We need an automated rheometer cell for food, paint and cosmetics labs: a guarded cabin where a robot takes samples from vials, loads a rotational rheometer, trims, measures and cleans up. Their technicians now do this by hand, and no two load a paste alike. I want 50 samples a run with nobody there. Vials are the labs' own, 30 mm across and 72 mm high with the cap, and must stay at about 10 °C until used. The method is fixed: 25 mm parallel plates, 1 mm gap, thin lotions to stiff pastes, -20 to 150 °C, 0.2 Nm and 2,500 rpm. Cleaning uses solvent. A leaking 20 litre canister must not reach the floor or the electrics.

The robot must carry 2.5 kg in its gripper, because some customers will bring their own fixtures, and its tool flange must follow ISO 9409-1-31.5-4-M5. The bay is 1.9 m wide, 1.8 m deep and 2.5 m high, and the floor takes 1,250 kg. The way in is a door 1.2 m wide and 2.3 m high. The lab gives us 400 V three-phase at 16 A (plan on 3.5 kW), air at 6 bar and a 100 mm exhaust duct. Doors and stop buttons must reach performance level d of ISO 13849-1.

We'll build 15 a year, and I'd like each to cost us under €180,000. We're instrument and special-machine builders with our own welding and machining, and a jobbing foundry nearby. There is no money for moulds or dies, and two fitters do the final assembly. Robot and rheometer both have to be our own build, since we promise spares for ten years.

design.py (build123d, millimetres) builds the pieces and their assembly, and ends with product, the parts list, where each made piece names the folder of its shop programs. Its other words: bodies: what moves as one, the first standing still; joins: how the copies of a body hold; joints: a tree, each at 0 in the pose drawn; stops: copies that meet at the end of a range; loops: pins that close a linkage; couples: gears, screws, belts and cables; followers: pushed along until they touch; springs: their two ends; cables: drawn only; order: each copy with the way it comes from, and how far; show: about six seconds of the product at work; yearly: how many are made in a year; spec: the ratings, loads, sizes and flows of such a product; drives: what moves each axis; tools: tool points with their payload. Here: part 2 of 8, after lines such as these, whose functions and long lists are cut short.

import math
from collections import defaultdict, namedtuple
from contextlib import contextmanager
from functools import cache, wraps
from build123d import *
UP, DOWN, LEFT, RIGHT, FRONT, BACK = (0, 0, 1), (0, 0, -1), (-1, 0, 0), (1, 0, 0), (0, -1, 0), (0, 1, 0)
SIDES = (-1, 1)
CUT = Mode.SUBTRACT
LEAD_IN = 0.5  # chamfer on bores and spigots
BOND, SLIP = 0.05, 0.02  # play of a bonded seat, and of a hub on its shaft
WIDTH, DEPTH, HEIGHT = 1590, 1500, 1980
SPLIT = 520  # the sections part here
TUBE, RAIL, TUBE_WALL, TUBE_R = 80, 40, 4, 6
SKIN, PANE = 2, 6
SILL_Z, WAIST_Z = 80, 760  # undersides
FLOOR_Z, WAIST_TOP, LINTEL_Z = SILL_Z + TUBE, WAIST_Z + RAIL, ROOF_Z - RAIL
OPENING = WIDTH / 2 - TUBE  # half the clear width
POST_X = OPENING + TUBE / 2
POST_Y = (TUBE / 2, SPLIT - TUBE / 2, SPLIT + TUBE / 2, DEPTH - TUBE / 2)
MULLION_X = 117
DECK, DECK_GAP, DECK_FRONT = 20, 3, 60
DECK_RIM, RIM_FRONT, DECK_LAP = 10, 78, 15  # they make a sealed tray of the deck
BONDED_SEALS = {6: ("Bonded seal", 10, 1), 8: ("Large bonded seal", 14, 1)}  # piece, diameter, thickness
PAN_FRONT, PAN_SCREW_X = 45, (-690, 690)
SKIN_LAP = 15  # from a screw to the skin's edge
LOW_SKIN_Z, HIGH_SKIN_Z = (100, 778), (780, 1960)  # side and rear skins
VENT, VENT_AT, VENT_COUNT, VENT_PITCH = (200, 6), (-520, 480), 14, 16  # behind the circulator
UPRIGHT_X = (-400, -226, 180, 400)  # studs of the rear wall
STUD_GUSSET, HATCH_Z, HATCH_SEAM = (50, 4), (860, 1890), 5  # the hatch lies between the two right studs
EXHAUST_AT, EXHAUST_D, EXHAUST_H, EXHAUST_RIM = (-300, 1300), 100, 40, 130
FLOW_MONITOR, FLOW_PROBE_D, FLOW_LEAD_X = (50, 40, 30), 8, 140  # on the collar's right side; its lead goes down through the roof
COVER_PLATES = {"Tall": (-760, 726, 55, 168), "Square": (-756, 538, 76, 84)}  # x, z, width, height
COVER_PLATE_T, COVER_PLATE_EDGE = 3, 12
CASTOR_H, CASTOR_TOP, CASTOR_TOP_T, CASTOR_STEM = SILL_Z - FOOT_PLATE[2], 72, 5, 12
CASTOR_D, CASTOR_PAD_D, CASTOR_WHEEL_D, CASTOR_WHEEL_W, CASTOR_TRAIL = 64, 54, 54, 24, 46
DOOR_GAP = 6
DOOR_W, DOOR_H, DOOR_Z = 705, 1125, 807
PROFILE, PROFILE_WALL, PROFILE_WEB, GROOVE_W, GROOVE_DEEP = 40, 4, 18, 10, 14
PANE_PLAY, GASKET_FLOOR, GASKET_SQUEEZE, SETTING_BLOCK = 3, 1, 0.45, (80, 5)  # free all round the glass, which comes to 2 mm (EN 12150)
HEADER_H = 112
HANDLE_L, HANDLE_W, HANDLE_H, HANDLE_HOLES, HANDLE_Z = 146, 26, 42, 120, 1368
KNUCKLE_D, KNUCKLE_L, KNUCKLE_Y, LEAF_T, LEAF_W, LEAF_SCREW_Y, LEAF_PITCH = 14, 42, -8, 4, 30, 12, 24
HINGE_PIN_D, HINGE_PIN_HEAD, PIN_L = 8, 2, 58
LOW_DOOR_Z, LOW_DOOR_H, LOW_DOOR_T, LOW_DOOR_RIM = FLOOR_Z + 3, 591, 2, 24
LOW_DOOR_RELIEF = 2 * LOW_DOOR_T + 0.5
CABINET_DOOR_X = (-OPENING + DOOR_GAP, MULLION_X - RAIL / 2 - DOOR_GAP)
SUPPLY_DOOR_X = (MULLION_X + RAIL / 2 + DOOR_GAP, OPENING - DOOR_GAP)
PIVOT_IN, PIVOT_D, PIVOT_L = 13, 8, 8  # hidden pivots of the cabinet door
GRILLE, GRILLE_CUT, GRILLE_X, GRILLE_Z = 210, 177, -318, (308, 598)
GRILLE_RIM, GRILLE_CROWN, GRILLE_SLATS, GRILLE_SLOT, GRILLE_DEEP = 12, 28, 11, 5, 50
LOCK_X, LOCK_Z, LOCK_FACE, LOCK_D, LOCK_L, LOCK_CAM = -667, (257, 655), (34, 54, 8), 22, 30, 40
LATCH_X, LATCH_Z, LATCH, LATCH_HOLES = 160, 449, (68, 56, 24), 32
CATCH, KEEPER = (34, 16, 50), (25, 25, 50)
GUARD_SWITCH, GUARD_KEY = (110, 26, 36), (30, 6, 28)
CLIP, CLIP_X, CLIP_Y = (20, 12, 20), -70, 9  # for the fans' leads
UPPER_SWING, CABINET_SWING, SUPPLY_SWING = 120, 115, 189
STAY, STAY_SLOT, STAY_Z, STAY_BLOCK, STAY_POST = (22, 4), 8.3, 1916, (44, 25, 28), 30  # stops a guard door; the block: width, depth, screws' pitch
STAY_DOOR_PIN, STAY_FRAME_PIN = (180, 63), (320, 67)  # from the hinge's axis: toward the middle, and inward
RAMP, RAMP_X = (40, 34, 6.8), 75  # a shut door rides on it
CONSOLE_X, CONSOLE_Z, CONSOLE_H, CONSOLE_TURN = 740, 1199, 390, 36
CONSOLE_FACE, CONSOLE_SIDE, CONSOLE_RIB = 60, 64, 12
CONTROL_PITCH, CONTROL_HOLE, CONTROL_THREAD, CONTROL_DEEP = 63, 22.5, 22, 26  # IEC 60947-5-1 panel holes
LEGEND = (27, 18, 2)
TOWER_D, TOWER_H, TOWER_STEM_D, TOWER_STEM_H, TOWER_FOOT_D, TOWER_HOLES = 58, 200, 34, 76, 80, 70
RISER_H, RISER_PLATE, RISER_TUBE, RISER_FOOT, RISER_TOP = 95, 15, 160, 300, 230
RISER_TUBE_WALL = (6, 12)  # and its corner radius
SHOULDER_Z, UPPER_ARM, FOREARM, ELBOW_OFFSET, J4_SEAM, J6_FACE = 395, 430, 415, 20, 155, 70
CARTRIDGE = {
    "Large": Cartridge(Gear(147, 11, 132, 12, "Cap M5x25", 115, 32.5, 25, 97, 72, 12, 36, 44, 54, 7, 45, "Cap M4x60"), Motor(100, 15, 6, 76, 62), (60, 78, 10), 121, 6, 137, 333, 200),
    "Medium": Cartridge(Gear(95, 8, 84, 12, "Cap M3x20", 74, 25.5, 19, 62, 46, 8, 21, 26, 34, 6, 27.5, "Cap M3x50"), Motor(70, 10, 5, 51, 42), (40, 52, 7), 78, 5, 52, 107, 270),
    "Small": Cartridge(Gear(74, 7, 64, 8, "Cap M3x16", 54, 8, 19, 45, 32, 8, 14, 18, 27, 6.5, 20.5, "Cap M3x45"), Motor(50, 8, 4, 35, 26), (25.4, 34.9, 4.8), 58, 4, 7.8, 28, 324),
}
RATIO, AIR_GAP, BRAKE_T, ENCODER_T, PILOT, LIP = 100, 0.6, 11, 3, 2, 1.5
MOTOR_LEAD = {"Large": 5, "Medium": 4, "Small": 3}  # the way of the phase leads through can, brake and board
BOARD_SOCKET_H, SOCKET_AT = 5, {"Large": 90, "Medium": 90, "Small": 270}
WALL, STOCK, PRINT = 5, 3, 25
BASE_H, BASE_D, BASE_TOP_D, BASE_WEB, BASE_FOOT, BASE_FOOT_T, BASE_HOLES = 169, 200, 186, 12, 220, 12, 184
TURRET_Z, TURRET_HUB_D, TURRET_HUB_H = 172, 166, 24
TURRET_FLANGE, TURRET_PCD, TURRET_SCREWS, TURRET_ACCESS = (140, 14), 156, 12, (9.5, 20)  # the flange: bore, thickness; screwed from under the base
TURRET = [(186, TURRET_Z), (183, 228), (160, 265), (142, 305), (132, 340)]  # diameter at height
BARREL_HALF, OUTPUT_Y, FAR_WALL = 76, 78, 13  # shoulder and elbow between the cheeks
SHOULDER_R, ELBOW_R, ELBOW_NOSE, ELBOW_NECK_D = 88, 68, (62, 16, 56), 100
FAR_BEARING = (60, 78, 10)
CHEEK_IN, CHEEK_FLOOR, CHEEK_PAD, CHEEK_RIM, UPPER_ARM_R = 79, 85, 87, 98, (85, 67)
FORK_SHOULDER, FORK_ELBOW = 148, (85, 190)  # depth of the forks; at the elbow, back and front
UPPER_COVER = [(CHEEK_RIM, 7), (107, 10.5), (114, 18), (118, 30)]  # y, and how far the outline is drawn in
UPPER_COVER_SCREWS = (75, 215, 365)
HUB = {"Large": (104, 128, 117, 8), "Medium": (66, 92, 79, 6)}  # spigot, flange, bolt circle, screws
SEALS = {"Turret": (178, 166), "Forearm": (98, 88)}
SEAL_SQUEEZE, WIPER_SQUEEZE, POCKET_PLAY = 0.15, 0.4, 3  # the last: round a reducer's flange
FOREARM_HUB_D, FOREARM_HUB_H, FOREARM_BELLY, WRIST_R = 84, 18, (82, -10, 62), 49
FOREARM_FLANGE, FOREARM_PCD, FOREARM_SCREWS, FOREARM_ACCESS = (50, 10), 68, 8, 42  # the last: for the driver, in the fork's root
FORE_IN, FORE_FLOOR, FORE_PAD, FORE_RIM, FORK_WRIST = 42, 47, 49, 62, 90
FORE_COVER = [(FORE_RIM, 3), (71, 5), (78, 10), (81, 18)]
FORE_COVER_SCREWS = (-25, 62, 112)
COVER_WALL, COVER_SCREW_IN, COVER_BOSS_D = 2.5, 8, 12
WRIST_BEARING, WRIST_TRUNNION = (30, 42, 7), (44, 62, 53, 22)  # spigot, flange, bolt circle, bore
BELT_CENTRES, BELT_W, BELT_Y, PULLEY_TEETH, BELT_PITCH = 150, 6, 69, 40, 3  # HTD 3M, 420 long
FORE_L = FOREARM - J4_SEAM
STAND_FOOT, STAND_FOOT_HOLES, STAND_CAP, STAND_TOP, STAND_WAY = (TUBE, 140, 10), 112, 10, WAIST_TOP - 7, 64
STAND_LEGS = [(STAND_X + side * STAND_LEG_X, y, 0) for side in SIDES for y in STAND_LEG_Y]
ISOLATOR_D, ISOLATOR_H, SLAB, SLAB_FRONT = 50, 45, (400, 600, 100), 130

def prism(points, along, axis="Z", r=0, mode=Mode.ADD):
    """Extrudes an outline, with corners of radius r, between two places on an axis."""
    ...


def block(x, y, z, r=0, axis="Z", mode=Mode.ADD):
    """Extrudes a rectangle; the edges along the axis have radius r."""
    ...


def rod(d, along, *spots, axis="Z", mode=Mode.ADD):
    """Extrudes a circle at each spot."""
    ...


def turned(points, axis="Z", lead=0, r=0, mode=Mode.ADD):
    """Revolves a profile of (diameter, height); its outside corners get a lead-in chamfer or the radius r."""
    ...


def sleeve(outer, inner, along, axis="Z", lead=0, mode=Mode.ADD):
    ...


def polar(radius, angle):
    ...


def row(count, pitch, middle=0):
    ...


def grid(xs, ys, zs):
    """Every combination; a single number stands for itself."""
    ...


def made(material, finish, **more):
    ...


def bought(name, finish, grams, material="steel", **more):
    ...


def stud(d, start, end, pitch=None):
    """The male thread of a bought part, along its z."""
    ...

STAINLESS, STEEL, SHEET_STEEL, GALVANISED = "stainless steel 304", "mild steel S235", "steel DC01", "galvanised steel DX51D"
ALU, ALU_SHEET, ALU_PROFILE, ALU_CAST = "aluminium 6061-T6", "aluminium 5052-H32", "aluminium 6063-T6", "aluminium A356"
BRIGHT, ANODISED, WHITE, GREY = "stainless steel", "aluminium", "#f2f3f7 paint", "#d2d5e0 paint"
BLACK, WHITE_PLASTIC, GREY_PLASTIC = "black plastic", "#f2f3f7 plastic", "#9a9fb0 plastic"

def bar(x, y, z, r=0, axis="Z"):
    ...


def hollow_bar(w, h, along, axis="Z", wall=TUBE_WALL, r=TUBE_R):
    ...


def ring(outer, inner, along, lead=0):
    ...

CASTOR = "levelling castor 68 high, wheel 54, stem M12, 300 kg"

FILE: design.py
@bought(CASTOR, "#c4c8d8 paint", 900, "die-cast aluminium", threads=stud(CASTOR_STEM, CASTOR_H, SILL_Z - 0.5))
def make_castor_body():
    neck = CASTOR_H - CASTOR_TOP_T
    cheek = CASTOR_WHEEL_W / 2 + 1
    with BuildPart() as body:
        turned([(0, 8), (CASTOR_D - 6, 8), (CASTOR_D, 14), (CASTOR_D, neck - 14), (CASTOR_D - 10, neck - 8), (CASTOR_D - 10, neck), (CASTOR_TOP, neck), (CASTOR_TOP, CASTOR_H), (CASTOR_STEM, CASTOR_H), (CASTOR_STEM, SILL_Z - 0.5), (0, SILL_Z - 0.5)])
        prism([(0, 14), (CASTOR_TRAIL + 8, 20), (CASTOR_TRAIL + 12, 36), (CASTOR_TRAIL - 6, neck - 8), (0, neck - 8)], 2 * cheek + 12, "Y", r=6)
        rod(CASTOR_WHEEL_D + 4, 2 * cheek, (CASTOR_TRAIL, CASTOR_WHEEL_D / 2 + 1), axis="Y", mode=CUT)
        rod(10, 2 * cheek + 16, (CASTOR_TRAIL, CASTOR_WHEEL_D / 2 + 1), axis="Y")  # axle
        block((-CASTOR_D, -CASTOR_D / 4), CASTOR_D, (34, 52), mode=CUT)  # window of the thumb wheel
        rod(10, (0, 34), (-CASTOR_D / 3, 0), mode=CUT)
    return body.part


@bought(CASTOR, BLACK, 90, "PA6")
def make_castor_wheel():
    with BuildPart() as wheel:
        sleeve(CASTOR_WHEEL_D, 10, CASTOR_WHEEL_W, "Y", lead=3)
    return wheel.part


@bought(CASTOR, BLACK, 160, "PA6 on steel")
def make_castor_pad():
    with BuildPart() as pad:
        rod(CASTOR_D - 2, (34, 52))  # thumb wheel
        block((-CASTOR_D / 4, CASTOR_D), CASTOR_D, (0, CASTOR_H), mode=CUT)
        rod(CASTOR_PAD_D, (0, 8), (-4, 0))
        rod(10, (8, 34), (-CASTOR_D / 3, 0))  # spindle
    return pad.part


def deck_y(section):
    return (DECK_FRONT, SPLIT) if section == 0 else (SPLIT, DEPTH - RAIL - DECK_GAP)


def deck_plate(section):
    """Between the posts it laps over the side rails."""
    block(2 * (OPENING - DECK_GAP), deck_y(section), (0, DECK))
    clear = TUBE / 2 + DECK_GAP
    block(2 * (OPENING + DECK_LAP), (POST_Y[2 * section] + clear, POST_Y[2 * section + 1] - clear), (0, DECK), r=TUBE_R)


@made(ALU, ANODISED)
def make_front_deck():
    with BuildPart() as deck:
        deck_plate(0)
    return deck.part


@made(ALU, ANODISED)
def make_rear_deck():
    with BuildPart() as deck:
        deck_plate(1)
        rod(STAND_WAY, (0, DECK), *[(x, y) for x, y, _ in STAND_LEGS], mode=CUT)  # the rheometer's stand doesn't touch the deck
    return deck.part


RIM_Y = (RIM_FRONT + DECK_RIM, deck_y(1)[1] - DECK_RIM)


@made(ALU, ANODISED)
def make_end_rim():
    return bar(2 * (OPENING - DECK_GAP), DECK_RIM, (0, DECK_RIM))


@made(ALU, ANODISED)
def make_side_rim():
    return bar(DECK_RIM, RIM_Y, (0, DECK_RIM))


@bought("diaphragm grommet for a 64 hole and a 50 pipe, with raised rim", "black rubber", 20, "silicone")
def make_stand_gaiter():
    """Its slack diaphragm seals the deck round an isolator, and passes no vibration."""
    lip, wall = ISOLATOR_D - 0.4, STAND_WAY - 4
    with BuildPart() as gaiter:
        turned([(wall, -8), (STAND_WAY, -8), (STAND_WAY, 0), (STAND_WAY + 12, 0), (STAND_WAY + 8, 8), (wall, 8), (lip, 12), (lip, 11), (wall, 7)])
    return gaiter.part


def bonded_seal(d):
    """Under the head of a screw that passes the deck."""
    _, outer, t = BONDED_SEALS[d]
    return ring(outer, d + 0.1, (0, t))


@bought("bonded seal M6, 10 x 1, FKM lip", BRIGHT, 0.3, "stainless steel")
def make_bonded_seal():
    return bonded_seal(6)


@bought("bonded seal M8, 14 x 1, FKM lip", BRIGHT, 0.7, "stainless steel")
def make_large_bonded_seal():
    return bonded_seal(8)


@made(STAINLESS, BRIGHT)
def make_front_pan():
    with BuildPart() as pan:
        block(2 * (OPENING - DECK_GAP), (PAN_FRONT, SPLIT), (0, SKIN))
        block((MULLION_X - RAIL / 2 - DECK_GAP, MULLION_X + RAIL / 2 + DECK_GAP), (0, TUBE + DECK_GAP), (0, SKIN), mode=CUT)
    return pan.part


@made(STAINLESS, BRIGHT)
def make_rear_pan():
    return bar(2 * (OPENING - DECK_GAP), (SPLIT, DEPTH - DECK_GAP), (0, SKIN))


def side_skin(section, z, thickness):
    return bar((0, thickness), POST_Y[2 * section + 1] - POST_Y[2 * section] + 2 * SKIN_LAP, z, r=TUBE_R, axis="X")


@made(SHEET_STEEL, GREY)
def make_short_side_skin():
    return side_skin(0, LOW_SKIN_Z, SKIN)


@made(SHEET_STEEL, GREY)
def make_switch_side_skin():  # carries the main switch
    return side_skin(0, LOW_SKIN_Z, SKIN)


@made(SHEET_STEEL, GREY)
def make_long_side_skin():
    return side_skin(1, LOW_SKIN_Z, SKIN)


@bought("polycarbonate guard glazing 6 x 470 x 1180, drilled", "clear", 3990, "PC")
def make_short_side_pane():
    return side_skin(0, HIGH_SKIN_Z, PANE)


@bought("polycarbonate guard glazing 6 x 930 x 1180, drilled", "clear", 7900, "PC")
def make_long_side_pane():
    return side_skin(1, HIGH_SKIN_Z, PANE)


@made(SHEET_STEEL, "#646e96 paint")
def make_rear_skin():
    with BuildPart() as skin:
        block(2 * (POST_X + SKIN_LAP), (0, SKIN), (LOW_SKIN_Z[0], HIGH_SKIN_Z[1]), r=TUBE_R, axis="Y")
        with Locations(*grid(VENT_AT[0], 0, row(VENT_COUNT, VENT_PITCH, VENT_AT[1]))):
            Box(VENT[0], 2 * SKIN, VENT[1], mode=CUT)
        block((UPRIGHT_X[2] + RAIL / 2 + HATCH_SEAM, UPRIGHT_X[3] - RAIL / 2 - HATCH_SEAM), (0, SKIN), HATCH_Z, r=TUBE_R, axis="Y", mode=CUT)
    return skin.part


@made(SHEET_STEEL, "#646e96 paint")
def make_rear_hatch():
    """Screwed on from outside; the arm's base and the rheometer's back are reached through it."""
    return bar((UPRIGHT_X[2] - SKIN_LAP, UPRIGHT_X[3] + SKIN_LAP), (0, SKIN), (HATCH_Z[0] - SKIN_LAP, HATCH_Z[1] + SKIN_LAP), r=TUBE_R, axis="Y")


@made(STAINLESS, BRIGHT)
def make_front_roof():
    return bar(WIDTH, (0, SPLIT), (0, SKIN), r=TUBE_R)


@made(STAINLESS, BRIGHT)
def make_rear_roof():
    with BuildPart() as roof:
        block(WIDTH, (SPLIT, DEPTH), (0, SKIN), r=TUBE_R)
        rod(EXHAUST_D - 2 * SKIN, (0, SKIN), EXHAUST_AT, mode=CUT)
    return roof.part


@bought("exhaust monitoring unit: duct collar DN 100 with flange and calorimetric flow switch, 24 V 1 W", "zinc steel", 380)
def make_exhaust_collar():
    (length, wide, high), wall = FLOW_MONITOR, EXHAUST_D / 2
    with BuildPart() as collar:
        turned([(EXHAUST_D - 2 * SKIN, 0), (EXHAUST_RIM, 0), (EXHAUST_RIM, SKIN), (EXHAUST_D, SKIN), (EXHAUST_D, EXHAUST_H), (EXHAUST_D - 2 * SKIN, EXHAUST_H)])
        block((wall - SKIN, wall + length), wide, (0, high), r=3)
        rod(FLOW_PROBE_D, (0, wall), (0, high / 2), axis="X")
    return collar.part


@made(STAINLESS, "#7c86ab paint")
def make_tall_cover_plate():
    return bar(COVER_PLATES["Tall"][2], (-COVER_PLATE_T, 0), COVER_PLATES["Tall"][3], r=3, axis="Y")


@made(STAINLESS, "#7c86ab paint")
def make_square_cover_plate():
    return bar(COVER_PLATES["Square"][2], (-COVER_PLATE_T, 0), COVER_PLATES["Square"][3], r=3, axis="Y")


# ---- Doors
def door_profile(length):
    """Extrusion with the pane's groove toward +x."""
    with BuildPart() as profile:
        block(PROFILE, PROFILE, length, r=2)
        block((PROFILE / 2 - GROOVE_DEEP, PROFILE), GROOVE_W, length, mode=CUT)
        for side in SIDES:
            block(PROFILE - 2 * PROFILE_WALL, (side * PROFILE_WEB / 2, side * (PROFILE / 2 - PROFILE_WALL)), length, r=2, mode=CUT)
    return profile.part


@made(ALU_PROFILE, ANODISED)
def make_hinge_stile():
    return door_profile(DOOR_H)


@made(ALU_PROFILE, ANODISED)
def make_meeting_stile():
    return door_profile(DOOR_H)


@made(ALU_PROFILE, ANODISED)
def make_door_rail():
    return door_profile(DOOR_W - 2 * PROFILE)


GROOVE_FLOOR = PROFILE - GROOVE_DEEP  # from a door's edge
PANE_EDGE = GROOVE_FLOOR + GASKET_FLOOR + PANE_PLAY


@bought("toughened safety glass 6 x 645 x 1065, edges ground", "clear", 10300, "glass")
def make_door_pane():
    return bar(DOOR_W - 2 * PANE_EDGE, PANE, (PANE_EDGE, DOOR_H - PANE_EDGE))


def gasket(length):
    """Lies in a profile's groove; it is drawn free, and the glass squeezes its cheeks."""
    floor = PROFILE / 2 - GROOVE_DEEP
    with BuildPart() as channel:
        block((floor, PROFILE / 2), GROOVE_W, length)
        block((floor + GASKET_FLOOR, PROFILE), PANE - 2 * GASKET_SQUEEZE, length, mode=CUT)
    return channel.part


@bought("glazing channel 10 x 14 for 6 mm glass, 1073 long", GREY_PLASTIC, 90, "rubber EPDM")
def make_stile_gasket():
    return gasket(DOOR_H - 2 * GROOVE_FLOOR)


@bought("glazing channel 10 x 14 for 6 mm glass, 625 long", GREY_PLASTIC, 52, "rubber EPDM")
def make_rail_gasket():
    return gasket(DOOR_W - 2 * PROFILE)


@bought("glazing setting block 80 x 5 x 3", WHITE_PLASTIC, 2, "PVC")
def make_setting_block():
    return bar(*SETTING_BLOCK, (0, PANE_PLAY))


def stay_span(swing):
    """From the door's pin to the frame's, with the door so far open."""
    (u, v), (c, s) = STAY_DOOR_PIN, polar(1, swing)
    return math.dist((u * c + v * s, v * c - u * s), STAY_FRAME_PIN)


@made(STAINLESS, BRIGHT)
def make_door_stay():
    """The end of its slot stops the door 130 from the hinge, far short of the console."""
    (wide, t), near, far = STAY, min(stay_span(swing) for swing in range(UPPER_SWING)) - 3, stay_span(UPPER_SWING) - (STAY_SLOT - PIVOT_D) / 2
    with BuildPart() as stay:
        with BuildSketch() as outline:
            SlotCenterPoint((far / 2, 0), (far + 4, 0), wide)
            SlotCenterPoint(((near + far) / 2, 0), (far, 0), STAY_SLOT, mode=CUT)
            Circle(STAY_SLOT / 2, mode=CUT)
        extrude(outline.sketch, amount=t)
    return stay.part


@made(ALU, ANODISED)
def make_stay_block():
    return bar(STAY_BLOCK[0], (0, STAY_BLOCK[1]), (0, DOOR_Z + DOOR_H - STAY_Z))


@made(STAINLESS, BRIGHT)
def make_stay_post():
    return bar(STAY_POST, STAY_POST, (0, LINTEL_Z - STAY_Z))


@bought("door run-up wedge 40 x 34, one hole for M4", GREY_PLASTIC, 9, "PA6")
def make_door_ramp():
    wide, deep, high = RAMP
    with BuildPart() as ramp:
        prism([(0, 0), (deep, 0), (deep, high), (deep / 3, high), (0, high - 2)], wide, "X")
    return ramp.part


@made(ALU_SHEET, WHITE)
def make_door_header():
    return bar(DOOR_W - 2 * PROFILE - 1, (-SKIN, 0), (-HEADER_H, 0))


@bought("bridge handle 146, holes 120, M6", "#3a4058 plastic", 70, "PA6-GF30")
def make_door_handle():
    with BuildPart() as handle:
        block(HANDLE_W, (-HANDLE_H, 0), HANDLE_L, r=HANDLE_W / 2 - 0.5, axis="Y")
        fillet(handle.faces().sort_by(Axis.Y)[0].edges(), 8)
        block(HANDLE_W, (16 - HANDLE_H, HANDLE_H), HANDLE_HOLES - HANDLE_W, r=12, axis="X", mode=CUT)
    return handle.part


@made(ALU, ANODISED)
def make_hinge_knuckle():
    """The leaf lies in the door's gap, with its back at +x; the same piece serves post and door."""
    with BuildPart() as knuckle:
        block((DOOR_GAP / 2 - LEAF_T, DOOR_GAP / 2), (0, LEAF_W), KNUCKLE_L)
        rod(KNUCKLE_D, KNUCKLE_L)
        fillet([e for e in knuckle.edges().filter_by(Axis.Z) if 0 < e.center().Y < KNUCKLE_D and e.center().X < 0], 4.5)
    return knuckle.part


@made("stainless steel 303", BRIGHT)
def make_hinge_pin():
    shank, seat = HINGE_PIN_D - 0.06, HINGE_PIN_D + 0.03  # runs in the post's knuckle, is pressed into the door's
    with BuildPart() as pin:
        turned([(0, -PIN_L), (shank - 1, -PIN_L), (shank, LEAD_IN - PIN_L), (shank, -21), (seat, -20), (seat, 0), (KNUCKLE_D - 2, 0), (KNUCKLE_D - 2, HINGE_PIN_HEAD - LEAD_IN), (KNUCKLE_D - 3, HINGE_PIN_HEAD), (0, HINGE_PIN_HEAD)])
    return pin.part


def flange_section(half, rim, t):
    """A channel of sheet, open toward +v, with bends of radius t."""
    with BuildSketch() as section:
        with Locations((0, rim)):
            RectangleRounded(2 * half, 2 * rim, 2 * t)
            RectangleRounded(2 * (half - t), 2 * (rim - t), t, mode=CUT)
        with Locations((0, 2 * rim)):
            Rectangle(4 * half, 2 * rim, mode=CUT)
    return section.sketch


def door_pan(width):
    """A sheet with four folded rims and open corners."""
    upright, level = flange_section(width / 2, LOW_DOOR_RIM, LOW_DOOR_T), flange_section(LOW_DOOR_H / 2, LOW_DOOR_RIM, LOW_DOOR_T)
    with BuildPart() as pan:
        extrude(upright, amount=LOW_DOOR_H / 2 - LOW_DOOR_RELIEF, both=True)
        extrude(Plane((0, 0, 0), x_dir=DOWN, z_dir=RIGHT) * level, amount=width / 2 - LOW_DOOR_RELIEF, both=True)
    return pan.part


@made(SHEET_STEEL, GREY)
def make_cabinet_door():
    pan = door_pan(CABINET_DOOR_X[1] - CABINET_DOOR_X[0])
    with BuildPart() as door:
        add(pan)
        for z in GRILLE_Z:
            x, z = GRILLE_X - sum(CABINET_DOOR_X) / 2, z - LOW_DOOR_Z - LOW_DOOR_H / 2
            block((x - GRILLE_CUT / 2, x + GRILLE_CUT / 2), (0, LOW_DOOR_T), (z - GRILLE_CUT / 2, z + GRILLE_CUT / 2), mode=CUT)
    return door.part


@made(SHEET_STEEL, GREY)
def make_supply_door():
    return door_pan(SUPPLY_DOOR_X[1] - SUPPLY_DOOR_X[0])


@bought("filter fan 210 x 210 for a 177 cut-out, 24 V 8 W", WHITE_PLASTIC, 800, "ABS V0")
def make_filter_fan():
    half, box = GRILLE / 2, GRILLE_CUT - 0.4
    pitch = GRILLE / (GRILLE_SLATS + 1)
    with BuildPart() as fan:
        with BuildSketch(Plane.XY.offset(-half)):
            with BuildLine():
                Polyline((-half, -GRILLE_RIM), (-half, 0), (half, 0), (half, -GRILLE_RIM))
                ThreePointArc((half, -GRILLE_RIM), (0, -GRILLE_CROWN), (-half, -GRILLE_RIM))
            make_face()
        extrude(amount=GRILLE)
        with Locations(*grid(0, -GRILLE_CROWN - 4, row(GRILLE_SLATS, pitch))):
            Box(GRILLE - 12, 2 * GRILLE_CROWN, GRILLE_SLOT, mode=CUT)
        block(70, (-GRILLE_CROWN + 3, 0), (half - 3 * pitch + 3, half - pitch + 3))  # field of the release catch
        block(24, (-GRILLE_CROWN, -GRILLE_RIM), (half - 3 * pitch + 3, half - pitch), mode=CUT)
        block(12, (-GRILLE_CROWN + 3, -GRILLE_RIM), (half - 3 * pitch + 8, half - pitch - 4))
        block(box, (0, GRILLE_DEEP), box)
        rod(GRILLE_CUT - 20, (0, GRILLE_DEEP), axis="Y", mode=CUT)
        block(box - 4, (0, GRILLE_DEEP - 20), box - 4, mode=CUT)
        for side in SIDES:  # barbs
            prism([(side * box / 2, LOW_DOOR_T), (side * (box / 2 + 0.7), LOW_DOOR_T), (side * box / 2, LOW_DOOR_T + 5)], 30)
    return fan.part


LOCK = "quarter-turn cabinet lock with double-bit insert"


@bought(LOCK, WHITE_PLASTIC, 45, "PA6-GF30", threads=[{"male": True, "d": LOCK_D, "pitch": 1.5, "from": [0, 0, 0], "to": [0, LOCK_L, 0]}])
def make_lock_housing():
    with BuildPart() as housing:
        block(LOCK_FACE[0], (-LOCK_FACE[2], 0), LOCK_FACE[1], r=6, axis="Y")
        chamfer(housing.faces().sort_by(Axis.Y)[0].edges(), 1.5)
        rod(LOCK_D, (0, LOCK_L), axis="Y")
        rod(16.2, (-LOCK_FACE[2], LOCK_L), axis="Y", mode=CUT)
    return housing.part


@bought(LOCK, "blackened steel", 30)
def make_lock_insert():
    with BuildPart() as insert:
        rod(16, (3 - LOCK_FACE[2], LOCK_L + 0.2), axis="Y")
        rod(7, (-LOCK_FACE[2], 0), axis="Y")
        rod(LOCK_D - 4, (LOCK_L, LOCK_L + 0.2), axis="Y")
    return insert.part


@bought("cam 40 for a quarter-turn lock", "zinc steel", 20)
def make_lock_cam():
    return bar((-LOCK_CAM, 10), (0.2, 3.2), 20, r=4, axis="Y")


@bought("pull latch 68 x 56, two holes M4", BLACK, 50, "PA6-GF30")
def make_door_latch():
    reach, high, out = LATCH
    with BuildPart() as latch:
        prism([(-13, 0), (-13, -8), (10, -8), (reach - 25, -out), (reach - 13, -out), (reach - 13, 6 - out), (reach - 23, 6 - out), (16, 0)], high, r=1.5)
    return latch.part


@bought("magnetic door catch 60 N", BLACK, 40, "PA6")
def make_door_catch():
    return bar((0, CATCH[0]), (0, CATCH[1]), CATCH[2])


@made(STEEL, GREY)
def make_door_keeper():
    """Takes the latch's screws, and meets the magnet."""
    return bar(KEEPER[0], (0, KEEPER[1]), KEEPER[2])


@bought("magnetic guard locking switch for two leaves, 24 V 5 W, two channels, 500 N", "yellow plastic", 420, "PA6-GF30")
def make_guard_switch():
    return bar(GUARD_SWITCH[0], (0, GUARD_SWITCH[1]), (-GUARD_SWITCH[2], 0), r=3)


@bought("coded counter plate for a magnetic guard lock", "zinc steel", 38)
def make_guard_key():
    return bar(GUARD_KEY[0], (0, GUARD_KEY[1]), GUARD_KEY[2], r=3, axis="Y")


@bought("cable clip 20 x 20, self-adhesive", GREY_PLASTIC, 3, "PA6")
def make_cable_clip():
    with BuildPart() as clip:
        block(CLIP[0], (0, 2), CLIP[2])
        block(CLIP[0] / 2, (0, CLIP[1]), CLIP[2] / 2)
        rod(4.2, CLIP[0], (CLIP_Y - LOW_DOOR_T, 0), axis="X", mode=CUT)
    return clip.part


@bought("shoulder screw 8 x 8, M6", BRIGHT, 9, threads=stud(6, -PIVOT_L, -PIVOT_L - 9))
def make_door_pivot():
    with BuildPart() as pivot:
        turned([(0, -PIVOT_L - 9), (6, -PIVOT_L - 9), (6, -PIVOT_L), (PIVOT_D, -PIVOT_L), (PIVOT_D, 0), (13, 0), (13, 5.5), (0, 5.5)])
        prism([polar(2.3, 60 * k) for k in range(6)], (2, 5.5), mode=CUT)
    return pivot.part


@bought("nylon thrust washer 8.2 x 16 x 3", WHITE_PLASTIC, 0.5, "PA6")
def make_pivot_washer():
    return ring(16, PIVOT_D + 0.2, (0, LOW_DOOR_Z - FLOOR_Z))


# ---- Consoles: x runs along the control face from its inner corner, y goes in
CONSOLE_BACK = CONSOLE_SIDE - CONSOLE_FACE * math.tan(math.radians(CONSOLE_TURN))


@made(ALU_SHEET, "black paint")
def make_console_shell():
    channel = flange_section(CONSOLE_FACE / 2, CONSOLE_SIDE - SKIN, SKIN)
    with BuildPart() as shell:
        extrude(Pos(CONSOLE_FACE / 2, 0) * channel, amount=CONSOLE_H / 2, both=True)
        block((CONSOLE_FACE / 2, CONSOLE_FACE), (CONSOLE_BACK, CONSOLE_SIDE), CONSOLE_H, mode=CUT)
    return shell.part


@made(ALU, "black paint")
def make_console_rib():
    slope, inner, outer = math.tan(math.radians(CONSOLE_TURN)), SKIN, CONSOLE_FACE - SKIN
    with BuildPart() as rib:
        prism([(inner, SKIN), (outer, SKIN), (outer, CONSOLE_SIDE - outer * slope), (inner, CONSOLE_SIDE - inner * slope)], CONSOLE_RIB, r=SKIN + 0.5)
    return rib.part


CONTROL_NECK = stud(CONTROL_THREAD, 0, -10, 1.5)


@bought("panel nut M22 x 1.5", GREY_PLASTIC, 3, "PA6", threads=[{"male": False, "d": CONTROL_THREAD, "pitch": 1.5, "from": [0, 0, 0], "to": [0, 0, 5]}])
def make_panel_nut():
    return ring(28, CONTROL_THREAD, (0, 5))


def control(front):
    """A 22 mm panel control with its contact block; z points at the operator."""
    with BuildPart() as unit:
        turned([(0, -CONTROL_DEEP), (CONTROL_THREAD - 2, -CONTROL_DEEP), (CONTROL_THREAD - 2, -10), (CONTROL_THREAD, -10), (CONTROL_THREAD, 0), *front])
    return unit.part


@bought("emergency stop button 22, mushroom 40, two opening contacts", "#a9afc6 plastic", 75, "PA6", threads=CONTROL_NECK)
def make_stop_button():
    return control([(54, 0), (54, 3), (32, 5), (30, 16), (22, 18), (22, 26), (40, 31), (40, 38), (32, 43), (0, 45)])


@bought("lit push button 22, 24 V, one closing contact", "chrome", 40, "PA6", threads=CONTROL_NECK)
def make_push_button():
    return control([(30, 0), (30, 10), (28, 12), (24, 12), (23, 14), (0, 14)])


@bought("key selector switch 22, two positions", "chrome", 70, "PA6", threads=CONTROL_NECK)
def make_key_switch():
    barrel = control([(30, 0), (30, 10), (24, 12), (24, 24), (0, 24)])
    with BuildPart() as switch:
        add(barrel)
        block(20, 3, (24, 48), r=6, axis="Y")
    return switch.part


@bought("legend plate 27 x 18, self-adhesive", WHITE_PLASTIC, 1, "ABS")
def make_legend_plate():
    return bar(LEGEND[0], (-LEGEND[2], 0), LEGEND[1])


TOWER = "LED signal tower 58, 24 V 5 W, with stem and foot"


@bought(TOWER, "#dfe2ec plastic", 220, "PC")
def make_tower_stem():
    with BuildPart() as stem:
        turned([(12, 0), (TOWER_FOOT_D, 0), (TOWER_FOOT_D, 4), (TOWER_HOLES - 10, 4), (TOWER_STEM_D, 16), (TOWER_STEM_D, TOWER_STEM_H - 4), (TOWER_D - 6, TOWER_STEM_H), (TOWER_D + 2, TOWER_STEM_H + 6), (TOWER_D + 2, TOWER_STEM_H + 34), (12, TOWER_STEM_H + 34)])
    return stem.part


@bought(TOWER, "#b4bad2 plastic", 180, "PC")
def make_tower_lamp():
    top = TOWER_STEM_H + TOWER_H
    with BuildPart() as lamp:
        turned([(0, TOWER_STEM_H + 34), (TOWER_D - 2, TOWER_STEM_H + 34), (TOWER_D - 2, top - 14), (TOWER_D + 2, top - 13), (TOWER_D + 2, top - 4), (TOWER_D - 8, top), (0, top)])
        for z in row(4, 11, TOWER_STEM_H + 62):  # lens rings
            sleeve(TOWER_D, TOWER_D - 4, (z, z + 2), mode=CUT)
    return lamp.part


# ---- Joint cartridges
Levels = namedtuple("Levels", "input stack floor back brake end")


def levels(c):
    """From the top: the reducer's input end, the stack's lower end, the can's floor, its back, the brake's back, the shaft's end."""
    input_z = -c.gear.depth - c.gear.in_l
    stack = input_z - 4 - c.motor.stack
    floor = stack - c.motor.winding - 2
    back = floor - c.bearing[2] - LIP
    return Levels(input_z, stack, floor, back, back - BRAKE_T, back - BRAKE_T - ENCODER_T - 2)


def reducer_housing(g):
    top, way = g.out_z - PILOT - 1, g.shaft + 0.9
    with BuildPart() as housing:
        turned([(way, -g.depth), (g.body, -g.depth), (g.body, 0), (g.od, 0), (g.od, g.flange), (g.body, g.flange), (g.body, top), (g.out_d + 0.9, top), (g.out_d + 0.9, 2), (way, 2)])
    return housing.part


def reducer_output(g):
    return ring(g.out_d, g.shaft + 0.9, (2.3, g.out_z), LEAD_IN)


def reducer_input(g):
    end, collar = -g.depth - g.in_l, -g.depth - 0.4
    with BuildPart() as shaft:
        turned([(g.bore, end), (g.in_d, end), (g.in_d, collar), (g.shaft, collar), (g.shaft, g.out_z - 1), (g.bore, g.out_z - 1)])
    return shaft.part

def motor_can(c):
    z, seat, pilot = levels(c), c.motor.od + BOND, c.gear.body + BOND
    with BuildPart() as can:
        turned([(c.bearing[1] - 3, z.back), (c.can_d - 1, z.back), (c.can_d, z.back + LEAD_IN), (c.can_d, -c.can_flange), (c.gear.od, -c.can_flange), (c.gear.od, 0),
                (pilot + 1, 0), (pilot, -LEAD_IN), (pilot, z.input + 2), (seat + 1, z.input + 2), (seat, z.input + 1), (seat, z.stack), (c.motor.od - 2, z.stack), (c.motor.od - 2, z.floor),
                (c.bearing[1] + 1, z.floor), (c.bearing[1] + BOND, z.floor - LEAD_IN), (c.bearing[1] + BOND, z.back + LIP), (c.bearing[1] - 3, z.back + LIP)])
    return can.part


def rotor_shaft(c):
    """Centred on the reducer's input end; carries rotor, bearing, brake disc and encoder ring."""
    z, collar, socket, seat = levels(c), c.motor.bore + 6, c.gear.in_d + 0.04, c.motor.bore - 0.03
    with BuildPart() as shaft:
        turned([(c.gear.bore, z.end), (c.bearing[0] - 0.6, z.end), (c.bearing[0] - BOND, z.end + LEAD_IN), (c.bearing[0] - BOND, z.floor), (seat, z.floor + LEAD_IN),
                (seat, z.input - 2), (collar, z.input - 2), (collar, z.input + 4), (socket + 1, z.input + 4), (socket, z.input + 4 - LEAD_IN), (socket, z.input), (c.gear.bore, z.input)])
    return shaft.part


def stator(m):
    with BuildPart() as wound:
        sleeve(m.od, m.gap_d, (0, m.stack))
        sleeve(m.od - 4, m.gap_d + 2.6, (-m.winding, m.stack + m.winding), lead=1)
    return wound.part


def rotor(m):
    return ring(m.gap_d - 2 * AIR_GAP, m.bore, (-2, m.stack + 2))


def outer_ring(bore, od, width):
    return ring(od, (bore + od) / 2 + 0.1, (0, width))


def inner_ring(bore, od, width):
    return ring((bore + od) / 2, bore, (0, width))


def brake_magnet(c):
    """Coil, armature and plate round the disc."""
    with BuildPart() as magnet:
        sleeve(c.can_d - 2, c.bearing[0] + 5, (-BRAKE_T, 0))
        sleeve(c.bearing[1] + 4, c.bearing[0], (-4.2, -1.8), mode=CUT)
    return magnet.part


def brake_disc(c):
    with BuildPart() as disc:
        sleeve(c.bearing[0] + 4, c.bearing[0], (1 - BRAKE_T, -1))
        sleeve(c.bearing[1] + 3, c.bearing[0], (-4, -2))
    return disc.part


def encoder_ring(c):
    return ring(c.bearing[0] + 8, c.bearing[0], (-ENCODER_T - 0.5, -0.5))


def lead_radius(c):
    """Between the brake's disc and the stator's seat."""
    return (c.bearing[1] + c.motor.od + 2) / 4


def encoder_board(size):
    """With the keyed socket that gathers motor, brake and encoder."""
    c, half = CARTRIDGE[size], MOTOR_LEAD[size] / 2 + 2.5
    with BuildPart() as board:
        sleeve(c.can_d - 2, c.bearing[0] + 9, (-ENCODER_T, 0))
        with Locations(Rot(0, 0, SOCKET_AT[size]) * Pos(lead_radius(c), 0, -ENCODER_T - BOARD_SOCKET_H / 2)):
            Box(2 * half, 2 * half + 2, BOARD_SOCKET_H)
    return board.part


LARGE_REDUCER = "strain wave reducer, hollow-shaft gearhead size 32, 100 to 1, 137 N m, bore 36"
LARGE_MOTOR = "frameless torque motor 100 x 15, bore 62, 2.4 N m, 325 V 2.8 A, 3500 rpm"
LARGE_BEARING = "thin section bearing 60 x 78 x 10, sealed"
LARGE_BRAKE = "spring-applied hollow brake 3 N m, 24 V"
LARGE_ENCODER = "absolute magnetic multi-turn encoder, 18 bit and 16 bit of turns without a battery, for a shaft of 60"


@bought(LARGE_REDUCER, "grey steel", 3060)
def make_large_reducer_housing():
    return reducer_housing(CARTRIDGE["Large"].gear)


@bought(LARGE_REDUCER, "bright steel", 900)
def make_large_reducer_output():
    return reducer_output(CARTRIDGE["Large"].gear)


@bought(LARGE_REDUCER, "bright steel", 400)
def make_large_reducer_input():
    return reducer_input(CARTRIDGE["Large"].gear)


@made(ALU, ANODISED)
def make_large_motor_can():
    return motor_can(CARTRIDGE["Large"])


@made("aluminium 7075-T6", ANODISED)
def make_large_rotor_shaft():
    return rotor_shaft(CARTRIDGE["Large"])


@bought(LARGE_MOTOR, "copper", 480)
def make_large_stator():
    return stator(CARTRIDGE["Large"].motor)


@bought(LARGE_MOTOR, "nickel", 190)
def make_large_rotor():
    return rotor(CARTRIDGE["Large"].motor)


@bought(LARGE_BEARING, "bright steel", 62, "bearing steel")
def make_large_bearing_outer_ring():
    return outer_ring(*CARTRIDGE["Large"].bearing)


@bought(LARGE_BEARING, "bright steel", 44, "bearing steel")
def make_large_bearing_inner_ring():
    return inner_ring(*CARTRIDGE["Large"].bearing)


@bought(LARGE_BRAKE, "blackened steel", 520)
def make_large_brake_magnet():
    return brake_magnet(CARTRIDGE["Large"])


@bought(LARGE_BRAKE, "bright steel", 70)
def make_large_brake_disc():
    return brake_disc(CARTRIDGE["Large"])


@bought(LARGE_ENCODER, "blackened steel", 19)
def make_large_encoder_ring():
    return encoder_ring(CARTRIDGE["Large"])


@bought(LARGE_ENCODER, "green plastic", 35, "FR4")
def make_large_encoder_board():
    return encoder_board("Large")


MEDIUM_REDUCER = "strain wave reducer, high-torque hollow-shaft gearhead size 20, 100 to 1, 52 N m, bore 21"
MEDIUM_MOTOR = "frameless torque motor 70 x 10, bore 42, 0.75 N m, 325 V 1.1 A, 4500 rpm"
MEDIUM_BEARING = "thin section bearing 40 x 52 x 7"
MEDIUM_BRAKE = "spring-applied hollow brake 1 N m, 24 V"
MEDIUM_ENCODER = "absolute magnetic multi-turn encoder, 18 bit and 16 bit of turns without a battery, for a shaft of 40"


@bought(MEDIUM_REDUCER, "grey steel", 938)
def make_medium_reducer_housing():
    return reducer_housing(CARTRIDGE["Medium"].gear)


@bought(MEDIUM_REDUCER, "bright steel", 276)
def make_medium_reducer_output():
    return reducer_output(CARTRIDGE["Medium"].gear)


@bought(MEDIUM_REDUCER, "bright steel", 120)
def make_medium_reducer_input():
    return reducer_input(CARTRIDGE["Medium"].gear)


@made(ALU, ANODISED)
def make_medium_motor_can():
    return motor_can(CARTRIDGE["Medium"])


@made("aluminium 7075-T6", ANODISED)
def make_medium_rotor_shaft():
    return rotor_shaft(CARTRIDGE["Medium"])


@bought(MEDIUM_MOTOR, "copper", 195)
def make_medium_stator():
    return stator(CARTRIDGE["Medium"].motor)


@bought(MEDIUM_MOTOR, "nickel", 72)
def make_medium_rotor():
    return rotor(CARTRIDGE["Medium"].motor)


@bought(MEDIUM_BEARING, "bright steel", 19, "bearing steel")
def make_medium_bearing_outer_ring():
    return outer_ring(*CARTRIDGE["Medium"].bearing)


@bought(MEDIUM_BEARING, "bright steel", 14, "bearing steel")
def make_medium_bearing_inner_ring():
    return inner_ring(*CARTRIDGE["Medium"].bearing)


@bought(MEDIUM_BRAKE, "blackened steel", 200)
def make_medium_brake_magnet():
    return brake_magnet(CARTRIDGE["Medium"])


@bought(MEDIUM_BRAKE, "bright steel", 30)
def make_medium_brake_disc():
    return brake_disc(CARTRIDGE["Medium"])


@bought(MEDIUM_ENCODER, "blackened steel", 13)
def make_medium_encoder_ring():
    return encoder_ring(CARTRIDGE["Medium"])


@bought(MEDIUM_ENCODER, "green plastic", 15, "FR4")
def make_medium_encoder_board():
    return encoder_board("Medium")


SMALL_REDUCER = "strain wave reducer, flat hollow-shaft gearhead size 14, 100 to 1, 7.8 N m, bore 14"
SMALL_MOTOR = "frameless torque motor 50 x 8, bore 26, 0.25 N m, 325 V 0.5 A, 5500 rpm"
SMALL_BEARING = "thin section bearing 25.4 x 34.9 x 4.8"
SMALL_BRAKE = "spring-applied hollow brake 0.3 N m, 24 V"
SMALL_ENCODER = "absolute magnetic multi-turn encoder, 18 bit and 16 bit of turns without a battery, for a shaft of 25.4"


@bought(SMALL_REDUCER, "grey steel", 330)
def make_small_reducer_housing():
    return reducer_housing(CARTRIDGE["Small"].gear)


@bought(SMALL_REDUCER, "bright steel", 142)
def make_small_reducer_output():
    return reducer_output(CARTRIDGE["Small"].gear)


@bought(SMALL_REDUCER, "bright steel", 50)
def make_small_reducer_input():
    return reducer_input(CARTRIDGE["Small"].gear)


@made(ALU, ANODISED)
def make_small_motor_can():
    return motor_can(CARTRIDGE["Small"])


@made("aluminium 7075-T6", ANODISED)
def make_small_rotor_shaft():
    return rotor_shaft(CARTRIDGE["Small"])


@bought(SMALL_MOTOR, "copper", 85)
def make_small_stator():
    return stator(CARTRIDGE["Small"].motor)


@bought(SMALL_MOTOR, "nickel", 33)
def make_small_rotor():
    return rotor(CARTRIDGE["Small"].motor)


@bought(SMALL_BEARING, "bright steel", 7, "bearing steel")
def make_small_bearing_outer_ring():
    return outer_ring(*CARTRIDGE["Small"].bearing)


@bought(SMALL_BEARING, "bright steel", 5, "bearing steel")
def make_small_bearing_inner_ring():
    return inner_ring(*CARTRIDGE["Small"].bearing)


@bought(SMALL_BRAKE, "blackened steel", 110)
def make_small_brake_magnet():
    return brake_magnet(CARTRIDGE["Small"])


@bought(SMALL_BRAKE, "bright steel", 14)
def make_small_brake_disc():
    return brake_disc(CARTRIDGE["Small"])


@bought(SMALL_ENCODER, "blackened steel", 8)
def make_small_encoder_ring():
    return encoder_ring(CARTRIDGE["Small"])


@bought(SMALL_ENCODER, "green plastic", 8, "FR4")
def make_small_encoder_board():
    return encoder_board("Small")


# ---- Arm. Each casting is a skin, with its machining stock, less a room; what stands out of the skin is the core's print.
@made(STEEL, GREY)
def make_riser_foot():
    return bar(RISER_FOOT, RISER_FOOT, (0, RISER_PLATE), r=15)


@made(STEEL, GREY)
def make_riser_tube():
    return hollow_bar(RISER_TUBE, RISER_TUBE, (0, RISER_H - 2 * RISER_PLATE), "Z", *RISER_TUBE_WALL)


@made(STEEL, GREY)
def make_riser_top():
    with BuildPart() as top:
        block(RISER_TOP, RISER_TOP, (0, RISER_PLATE), r=15)
        rod(RISER_TUBE - 16, (0, RISER_PLATE), mode=CUT)
    return top.part


def egg(first, second, y, inset):
    """The outline round two circles (x, z, radius) at y, drawn in by inset."""
    (x1, z1, r1), (x2, z2, r2) = first, second
    line = math.degrees(math.atan2(z2 - z1, x2 - x1))
    normal = math.degrees(math.acos((r1 - r2) / math.hypot(x2 - x1, z2 - z1)))
    on = lambda c, angle: Vector(c[0] + polar(c[2] - inset, line + angle)[0], y, c[1] + polar(c[2] - inset, line + angle)[1])
    return Wire([
        Edge.make_three_point_arc(on(first, normal), on(first, 180), on(first, -normal)), Edge.make_line(on(first, -normal), on(second, -normal)),
        Edge.make_three_point_arc(on(second, -normal), on(second, 0), on(second, normal)), Edge.make_line(on(second, normal), on(first, normal))])


def pillow(circles, rows, wall=0):
    """Lofts such outlines through rows of (y, inset)."""
    return Solid.make_loft([egg(*circles, y, inset + wall) for y, inset in rows])


def crowned(half, inset):
    return [(-half, inset), (0, 0), (half, inset)]


def side_points(circles, along, inset, y):
    """Pairs of points inside the two straight sides of an outline, at distances along it from the first circle."""
    (x1, z1, r1), (x2, z2, r2) = circles
    length = math.hypot(x2 - x1, z2 - z1)
    ux, uz, slope = (x2 - x1) / length, (z2 - z1) / length, (r1 - r2) / length
    offsets = [(s, side * (r1 - inset - s * slope) / math.sqrt(1 - slope ** 2)) if s > 0 else (s, side * math.sqrt((r1 - inset) ** 2 - s ** 2)) for s in along for side in SIDES]
    return [(x1 + s * ux - t * uz, y, z1 + s * uz + t * ux) for s, t in offsets]


def casting(skin, rooms):
    with BuildPart() as cast:
        add(skin)
        for room in rooms:
            add(room, mode=CUT)
    return cast.part


@cache
def base_skin():
    with BuildPart() as skin:
        with BuildSketch(Plane.XY.offset(-STOCK)):
            RectangleRounded(BASE_FOOT, BASE_FOOT, 18)
        extrude(amount=BASE_FOOT_T + STOCK, taper=2)
        turned([(0, 0), (BASE_D, 0), (BASE_TOP_D, BASE_H - 3), (BASE_TOP_D - 1, BASE_H + STOCK), (0, BASE_H + STOCK)])
        fillet([e for e in skin.edges().filter_by(GeomType.CIRCLE) if abs(e.center().Z - BASE_FOOT_T) < 0.1 and e.radius > BASE_D / 4], 5)
    return skin.part


@cache
def base_room():
    bore, mouth, under = CARTRIDGE["Large"].can_d - 2 * STOCK, BASE_D - 2 * WALL - 2, BASE_H - BASE_WEB
    with BuildPart() as room:
        turned([(0, -STOCK - PRINT), (mouth - 4, -STOCK - PRINT), (mouth, -STOCK), (BASE_TOP_D - 2 * WALL - 2, under - 8), (BASE_TOP_D - 2 * WALL - 18, under), (bore, under), (bore - 4, BASE_H + STOCK + PRINT), (0, BASE_H + STOCK + PRINT)])
    return [room.part]


@made(ALU_CAST, WHITE)
def make_arm_base():
    cast = casting(base_skin(), base_room())
    with BuildPart() as base:
        add(cast)
        block(2 * BASE_FOOT, 2 * BASE_FOOT, (0, BASE_H), mode=Mode.INTERSECT)
    return base.part


def seat_y(size):
    """Where the motor can's flange bears in the shoulder or elbow."""
    return OUTPUT_Y - CARTRIDGE[size].gear.out_z - CARTRIDGE[size].can_flange


def barrel_room(size, inside):
    """Core of a joint's barrel about y: far bearing, room for the can, web, and the pocket of the reducer's flange."""
    c, far, seat = CARTRIDGE[size], FAR_BEARING[1] - 6 - 2 * STOCK, seat_y(size)
    bore, pocket, end = c.can_d - 2 * STOCK, c.gear.od + POCKET_PLAY - 2 * STOCK, BARREL_HALF + STOCK + PRINT
    wall_y = FAR_WALL - BARREL_HALF
    turned([(0, -end), (far - 4, -end), (far, wall_y), (inside - 20, wall_y), (inside, wall_y + 14), (inside + 4, 0), (inside, seat - 20), (inside - 14, seat - 11), (bore, seat - 11), (bore, seat + STOCK), (pocket, seat + STOCK), (pocket - 4, end), (0, end)], "Y")


J1_FACE = BASE_H + CARTRIDGE["Large"].can_flange + CARTRIDGE["Large"].gear.out_z
TURRET_SEAT = J1_FACE + TURRET_HUB_H - PILOT  # the shoulder's flange is screwed down on the hub here


@cache
def shoulder_skin():
    side, low = BARREL_HALF + STOCK, TURRET_Z - SHOULDER_Z - STOCK
    with BuildPart() as skin:
        with BuildSketch():
            with BuildLine():
                ThreePointArc((SHOULDER_R - 8, -side), (SHOULDER_R, 0), (SHOULDER_R - 8, side))
                Polyline((SHOULDER_R - 8, side), (0, side), (0, -side), (SHOULDER_R - 8, -side))
            make_face()
        revolve(axis=Axis.Y)
        with BuildSketch(Plane.XZ):
            with BuildLine():
                waist = [(d / 2, z - SHOULDER_Z) for d, z in TURRET]
                Spline(*waist[1:], tangents=[(-0.03, 1), (-0.12, 1)])
                Polyline(waist[-1], (0, waist[-1][1]), (0, low - 3), (waist[0][0], low), waist[1])
            make_face()
        revolve(axis=Axis.Z)
    return skin.part


@cache
def shoulder_room():
    bore, (flange, t), seat = TURRET_HUB_D - 2 * STOCK, TURRET_FLANGE, TURRET_SEAT - SHOULDER_Z
    low = TURRET_Z - SHOULDER_Z - STOCK - PRINT
    with BuildPart() as room:
        barrel_room("Large", 2 * (SHOULDER_R - WALL - 4))
        neck = [(d - 2 * WALL - 4, z - SHOULDER_Z) for d, z in TURRET[2:4]]
        ledge = [(bore, seat - STOCK), (flange, seat - STOCK), (flange, seat + t), (bore - 4, seat + t + 10)]
        turned([(0, low - 3), (bore, low), *ledge, *neck, (neck[1][0] - 8, -SHOULDER_R + 4), (64, -SHOULDER_R + 20), (0, -SHOULDER_R + 20)])
    return [room.part]


@made(ALU_CAST, WHITE)
def make_shoulder():
    cast = casting(shoulder_skin(), shoulder_room())
    with BuildPart() as shoulder:
        add(cast)
        block(4 * SHOULDER_R, 4 * SHOULDER_R, (-SHOULDER_Z, TURRET_Z - SHOULDER_Z), mode=CUT)
        for side in SIDES:
            rod(2 * SHOULDER_R, (side * BARREL_HALF, side * (BARREL_HALF + PRINT)), axis="Y", mode=CUT)
    return shoulder.part


UPPER_CIRCLES = ((0, 0, UPPER_ARM_R[0]), (UPPER_ARM, 0, UPPER_ARM_R[1]))


def fork_gaps(grow):
    """Outlines of the two forks' gaps, grown by a wall."""
    back, front, high = UPPER_ARM - FORK_ELBOW[0] - grow, UPPER_ARM - FORK_ELBOW[1] - grow, UPPER_ARM_R[0] + PRINT
    slant = (back - front) / 2 / UPPER_ARM_R[1]
    middle = (back + front) / 2
    return [[(-high, -high), (FORK_SHOULDER + grow, -high), (FORK_SHOULDER + grow, high), (-high, high)],
            [(middle - slant * high, -high), (UPPER_ARM + high, -high), (UPPER_ARM + high, high), (middle + slant * high, high)]]


@cache
def upper_arm_skin():
    return pillow(UPPER_CIRCLES, crowned(CHEEK_RIM + STOCK, UPPER_COVER[0][1] + 0.4))


def gap_core(outline, half, circles):
    """The core that forms a fork; it stands out all round as its own print."""
    with BuildPart() as core:
        prism(outline, 2 * half, "Y")
        add(pillow(circles, crowned(half + 1, 4), -15), mode=Mode.INTERSECT)
    return core.part


@cache
def upper_arm_room():
    bosses = [(x, z) for x, _, z in side_points(UPPER_CIRCLES, UPPER_COVER_SCREWS, UPPER_COVER[0][1] + COVER_SCREW_IN, 0)]
    out = CHEEK_RIM + STOCK + PRINT
    with BuildPart() as room:
        add(pillow(UPPER_CIRCLES, crowned(out, UPPER_COVER[0][1] * (out / CHEEK_RIM) ** 2), WALL))
        for outline in fork_gaps(WALL + 1):
            prism(outline, 2 * CHEEK_FLOOR, "Y", mode=CUT)
        for side in SIDES:
            rod(COVER_BOSS_D, (side * (CHEEK_FLOOR - 3), side * out), *bosses, axis="Y", mode=CUT)
            for x, size in ((0, "Large" if side > 0 else "Medium"), (UPPER_ARM, "Medium")):
                rod(HUB[size][1] + 2, (side * CHEEK_FLOOR, side * (CHEEK_PAD + STOCK)), (x, 0), axis="Y", mode=CUT)
                rod(HUB[size][0] - 2 * STOCK, (side * CHEEK_IN, side * CHEEK_RIM), (x, 0), axis="Y")
    return [room.part, *(gap_core(outline, CHEEK_IN, UPPER_CIRCLES) for outline in fork_gaps(0))]


@made(ALU_CAST, WHITE)
def make_upper_arm():
    cast = casting(upper_arm_skin(), upper_arm_room())
    with BuildPart() as arm:
        add(cast)
        block(4 * UPPER_ARM, 2 * CHEEK_RIM, UPPER_ARM, mode=Mode.INTERSECT)
    return arm.part


def side_cover(circles, rows, screws):
    """A domed shell from the plane of the rim, with a boss under each screw."""
    rim, top = rows[0][0], rows[-1][0]
    inside = [(rim - 1, rows[0][1] - 0.3), *((y - COVER_WALL * k / (len(rows) - 1), inset - 0.6 * k) for k, (y, inset) in enumerate(rows) if k)]
    with BuildPart() as hollow:
        add(pillow(circles, inside, COVER_WALL))
        rod(COVER_BOSS_D, (rim - 2, top), *[(x, z) for x, _, z in side_points(circles, screws, rows[0][1] + COVER_SCREW_IN, 0)], axis="Y", mode=CUT)
    with BuildPart() as cover:
        add(pillow(circles, rows))
        add(hollow.part, mode=CUT)
    return cover.part


@made("PA12", WHITE)
def make_upper_arm_cover():
    return side_cover(UPPER_CIRCLES, UPPER_COVER, UPPER_COVER_SCREWS)


ELBOW_CIRCLES = ((0, 0, ELBOW_R), ELBOW_NOSE)
J4_SEAT = J4_SEAM - CARTRIDGE["Small"].gear.out_z - CARTRIDGE["Small"].can_flange
ELBOW_END = J4_SEAM - 2 * PILOT


@cache
def elbow_skin():
    side = BARREL_HALF + STOCK
    with BuildPart() as neck:
        turned([(0, ELBOW_NOSE[0]), (ELBOW_NECK_D + 4, ELBOW_NOSE[0]), (ELBOW_NECK_D, ELBOW_END + STOCK), (0, ELBOW_END + STOCK + 2)], "X")
    with BuildPart() as skin:
        add(pillow(ELBOW_CIRCLES, crowned(side, 11)))
        add(Pos(0, 0, ELBOW_OFFSET) * neck.part)
    return skin.part


@cache
def elbow_room():
    bore, pocket, end = CARTRIDGE["Small"].can_d - 2 * STOCK, FOREARM_HUB_D + 2 - 2 * STOCK, ELBOW_END + STOCK + PRINT
    with BuildPart() as neck:
        turned([(0, ELBOW_NOSE[0] - 20), (ELBOW_NECK_D - 12, ELBOW_NOSE[0] - 10), (ELBOW_NECK_D - 12, J4_SEAT - 14), (ELBOW_NECK_D - 24, J4_SEAT - 8), (bore, J4_SEAT - 8), (bore, J4_SEAT + STOCK), (pocket, J4_SEAT + STOCK), (pocket, end), (0, end + 2)], "X")
    with BuildPart() as room:
        add(pillow(ELBOW_CIRCLES, [(FAR_WALL - BARREL_HALF - 3, 7.5), (0, 0), (BARREL_HALF - 3, 9.5)], WALL + 0.5))
        rod(2 * ELBOW_R + 2, (seat_y("Medium") - 11, BARREL_HALF), axis="Y", mode=CUT)
        block(4 * ELBOW_R, (BARREL_HALF - WALL, BARREL_HALF), 4 * ELBOW_R, mode=CUT)
        rod(FAR_BEARING[1] + 14, (-BARREL_HALF, FAR_WALL - BARREL_HALF), axis="Y", mode=CUT)
        barrel_room("Medium", CARTRIDGE["Medium"].can_d + 20)
        add(Pos(0, 0, ELBOW_OFFSET) * neck.part)
    return [room.part]


@made(ALU_CAST, WHITE)
def make_elbow():
    cast = casting(elbow_skin(), elbow_room())
    with BuildPart() as elbow:
        add(cast)
        block((-ELBOW_END, ELBOW_END), 2 * BARREL_HALF, 4 * ELBOW_R, mode=Mode.INTERSECT)
    return elbow.part


FORE_CIRCLES = (FOREARM_BELLY, (FORE_L, 0, WRIST_R))
SERVO_X = FORE_L - BELT_CENTRES
OUTLET_Z = ELBOW_NECK_D / 2 - 0.3  # on the tapering neck


def wrist_gap(grow):
    high = FOREARM_BELLY[2] + PRINT
    return [(FORE_L - FORK_WRIST - grow, -high), (FORE_L + high, -high), (FORE_L + high, high), (FORE_L - FORK_WRIST - grow, high)]


@cache
def forearm_skin():
    with BuildPart() as skin:
        add(pillow(FORE_CIRCLES, [(k * (FORE_RIM + STOCK) / 3, share * (FORE_COVER[0][1] + 0.3)) for k, share in ((-3, 1), (-1, 0.18), (0, 0), (1, 0.18), (3, 1))]))
        turned([(0, -PILOT - STOCK - 7), (ELBOW_NECK_D, -PILOT - STOCK), (ELBOW_NECK_D - 2, FOREARM_BELLY[0]), (0, FOREARM_BELLY[0])], "X")
    return skin.part


@cache
def forearm_room():
    bosses = [(x, z) for x, _, z in side_points(FORE_CIRCLES, FORE_COVER_SCREWS, FORE_COVER[0][1] + COVER_SCREW_IN, 0)]
    out, small = FORE_RIM + STOCK + PRINT, CARTRIDGE["Small"].gear
    with BuildPart() as room:
        add(pillow(FORE_CIRCLES, crowned(out, FORE_COVER[0][1] * (out / FORE_RIM) ** 2), WALL))
        prism(wrist_gap(WALL), 2 * FORE_FLOOR, "Y", mode=CUT)
        for side in SIDES:
            block((0, FORE_L), (side * FORE_IN, side * FORE_FLOOR), 4 * WRIST_R, mode=CUT)
            rod(COVER_BOSS_D - 1, (side * FORE_FLOOR, side * out), *bosses, axis="Y", mode=CUT)
            rod(small.od + 2 if side > 0 else WRIST_TRUNNION[1] + 2, (side * FORE_FLOOR, side * (FORE_PAD + STOCK)), (FORE_L, 0), *[(SERVO_X, 0)] * (side > 0), axis="Y", mode=CUT)
            rod((small.body if side > 0 else WRIST_TRUNNION[0]) - 2 * STOCK, (side * FORE_IN, side * FORE_RIM), (FORE_L, 0), axis="Y")
        rod(small.body - 2 * STOCK, 2 * FORE_RIM, (SERVO_X, 0), axis="Y")
        bore, end, (flange, t), seat = FOREARM_HUB_D - 2 * STOCK, -PILOT - STOCK - PRINT, FOREARM_FLANGE, FOREARM_HUB_H - PILOT
        ledge = [(bore, seat - STOCK), (flange, seat - STOCK), (flange, seat + t), (bore + 4, seat + t)]
        turned([(0, end - 2), (bore, end), *ledge, (bore + 4, FOREARM_BELLY[0] - 20), (0, FOREARM_BELLY[0] - 10)], "X")
        rod(FOREARM_ACCESS, (FORE_L - FORK_WRIST - 2 * WALL, FORE_L - FORK_WRIST), axis="X")
    return [room.part, gap_core(wrist_gap(0), FORE_IN, FORE_CIRCLES)]


@made(ALU_CAST, WHITE)
def make_forearm():
    cast = casting(forearm_skin(), forearm_room())
    with BuildPart() as arm:
        add(cast)
        block((-PILOT, 2 * FORE_L), 2 * FORE_RIM, FORE_L, mode=Mode.INTERSECT)
    return arm.part


@made("PA12", WHITE)
def make_forearm_cover():
    return side_cover(FORE_CIRCLES, FORE_COVER, FORE_COVER_SCREWS)


@bought("blind grommet for a 42 hole in a 5 wall", GREY_PLASTIC, 9, "rubber EPDM")
def make_forearm_plug():
    d = FOREARM_ACCESS
    with BuildPart() as plug:
        turned([(0, 0), (d - 6, 0), (d - 6, -WALL - 2), (d - 1, -WALL - 2), (d + 1, -WALL), (d, -WALL), (d, 0), (d + 6, 0), (d + 4, 2), (0, 2)], "X")
    return plug.part


def lip_seal(name, gap):
    """Bonded to one link; its lip, drawn free, is bent down by the next."""
    (outer, inner), free = SEALS[name], gap / (1 - SEAL_SQUEEZE)
    with BuildPart() as seal:
        turned([(inner, 0), (outer, 0), (outer, 0.35 * gap), ((inner + outer) / 2, 0.35 * gap), (outer, 0.7 * free), (outer, free), (inner, 0.65 * gap)])
    return seal.part
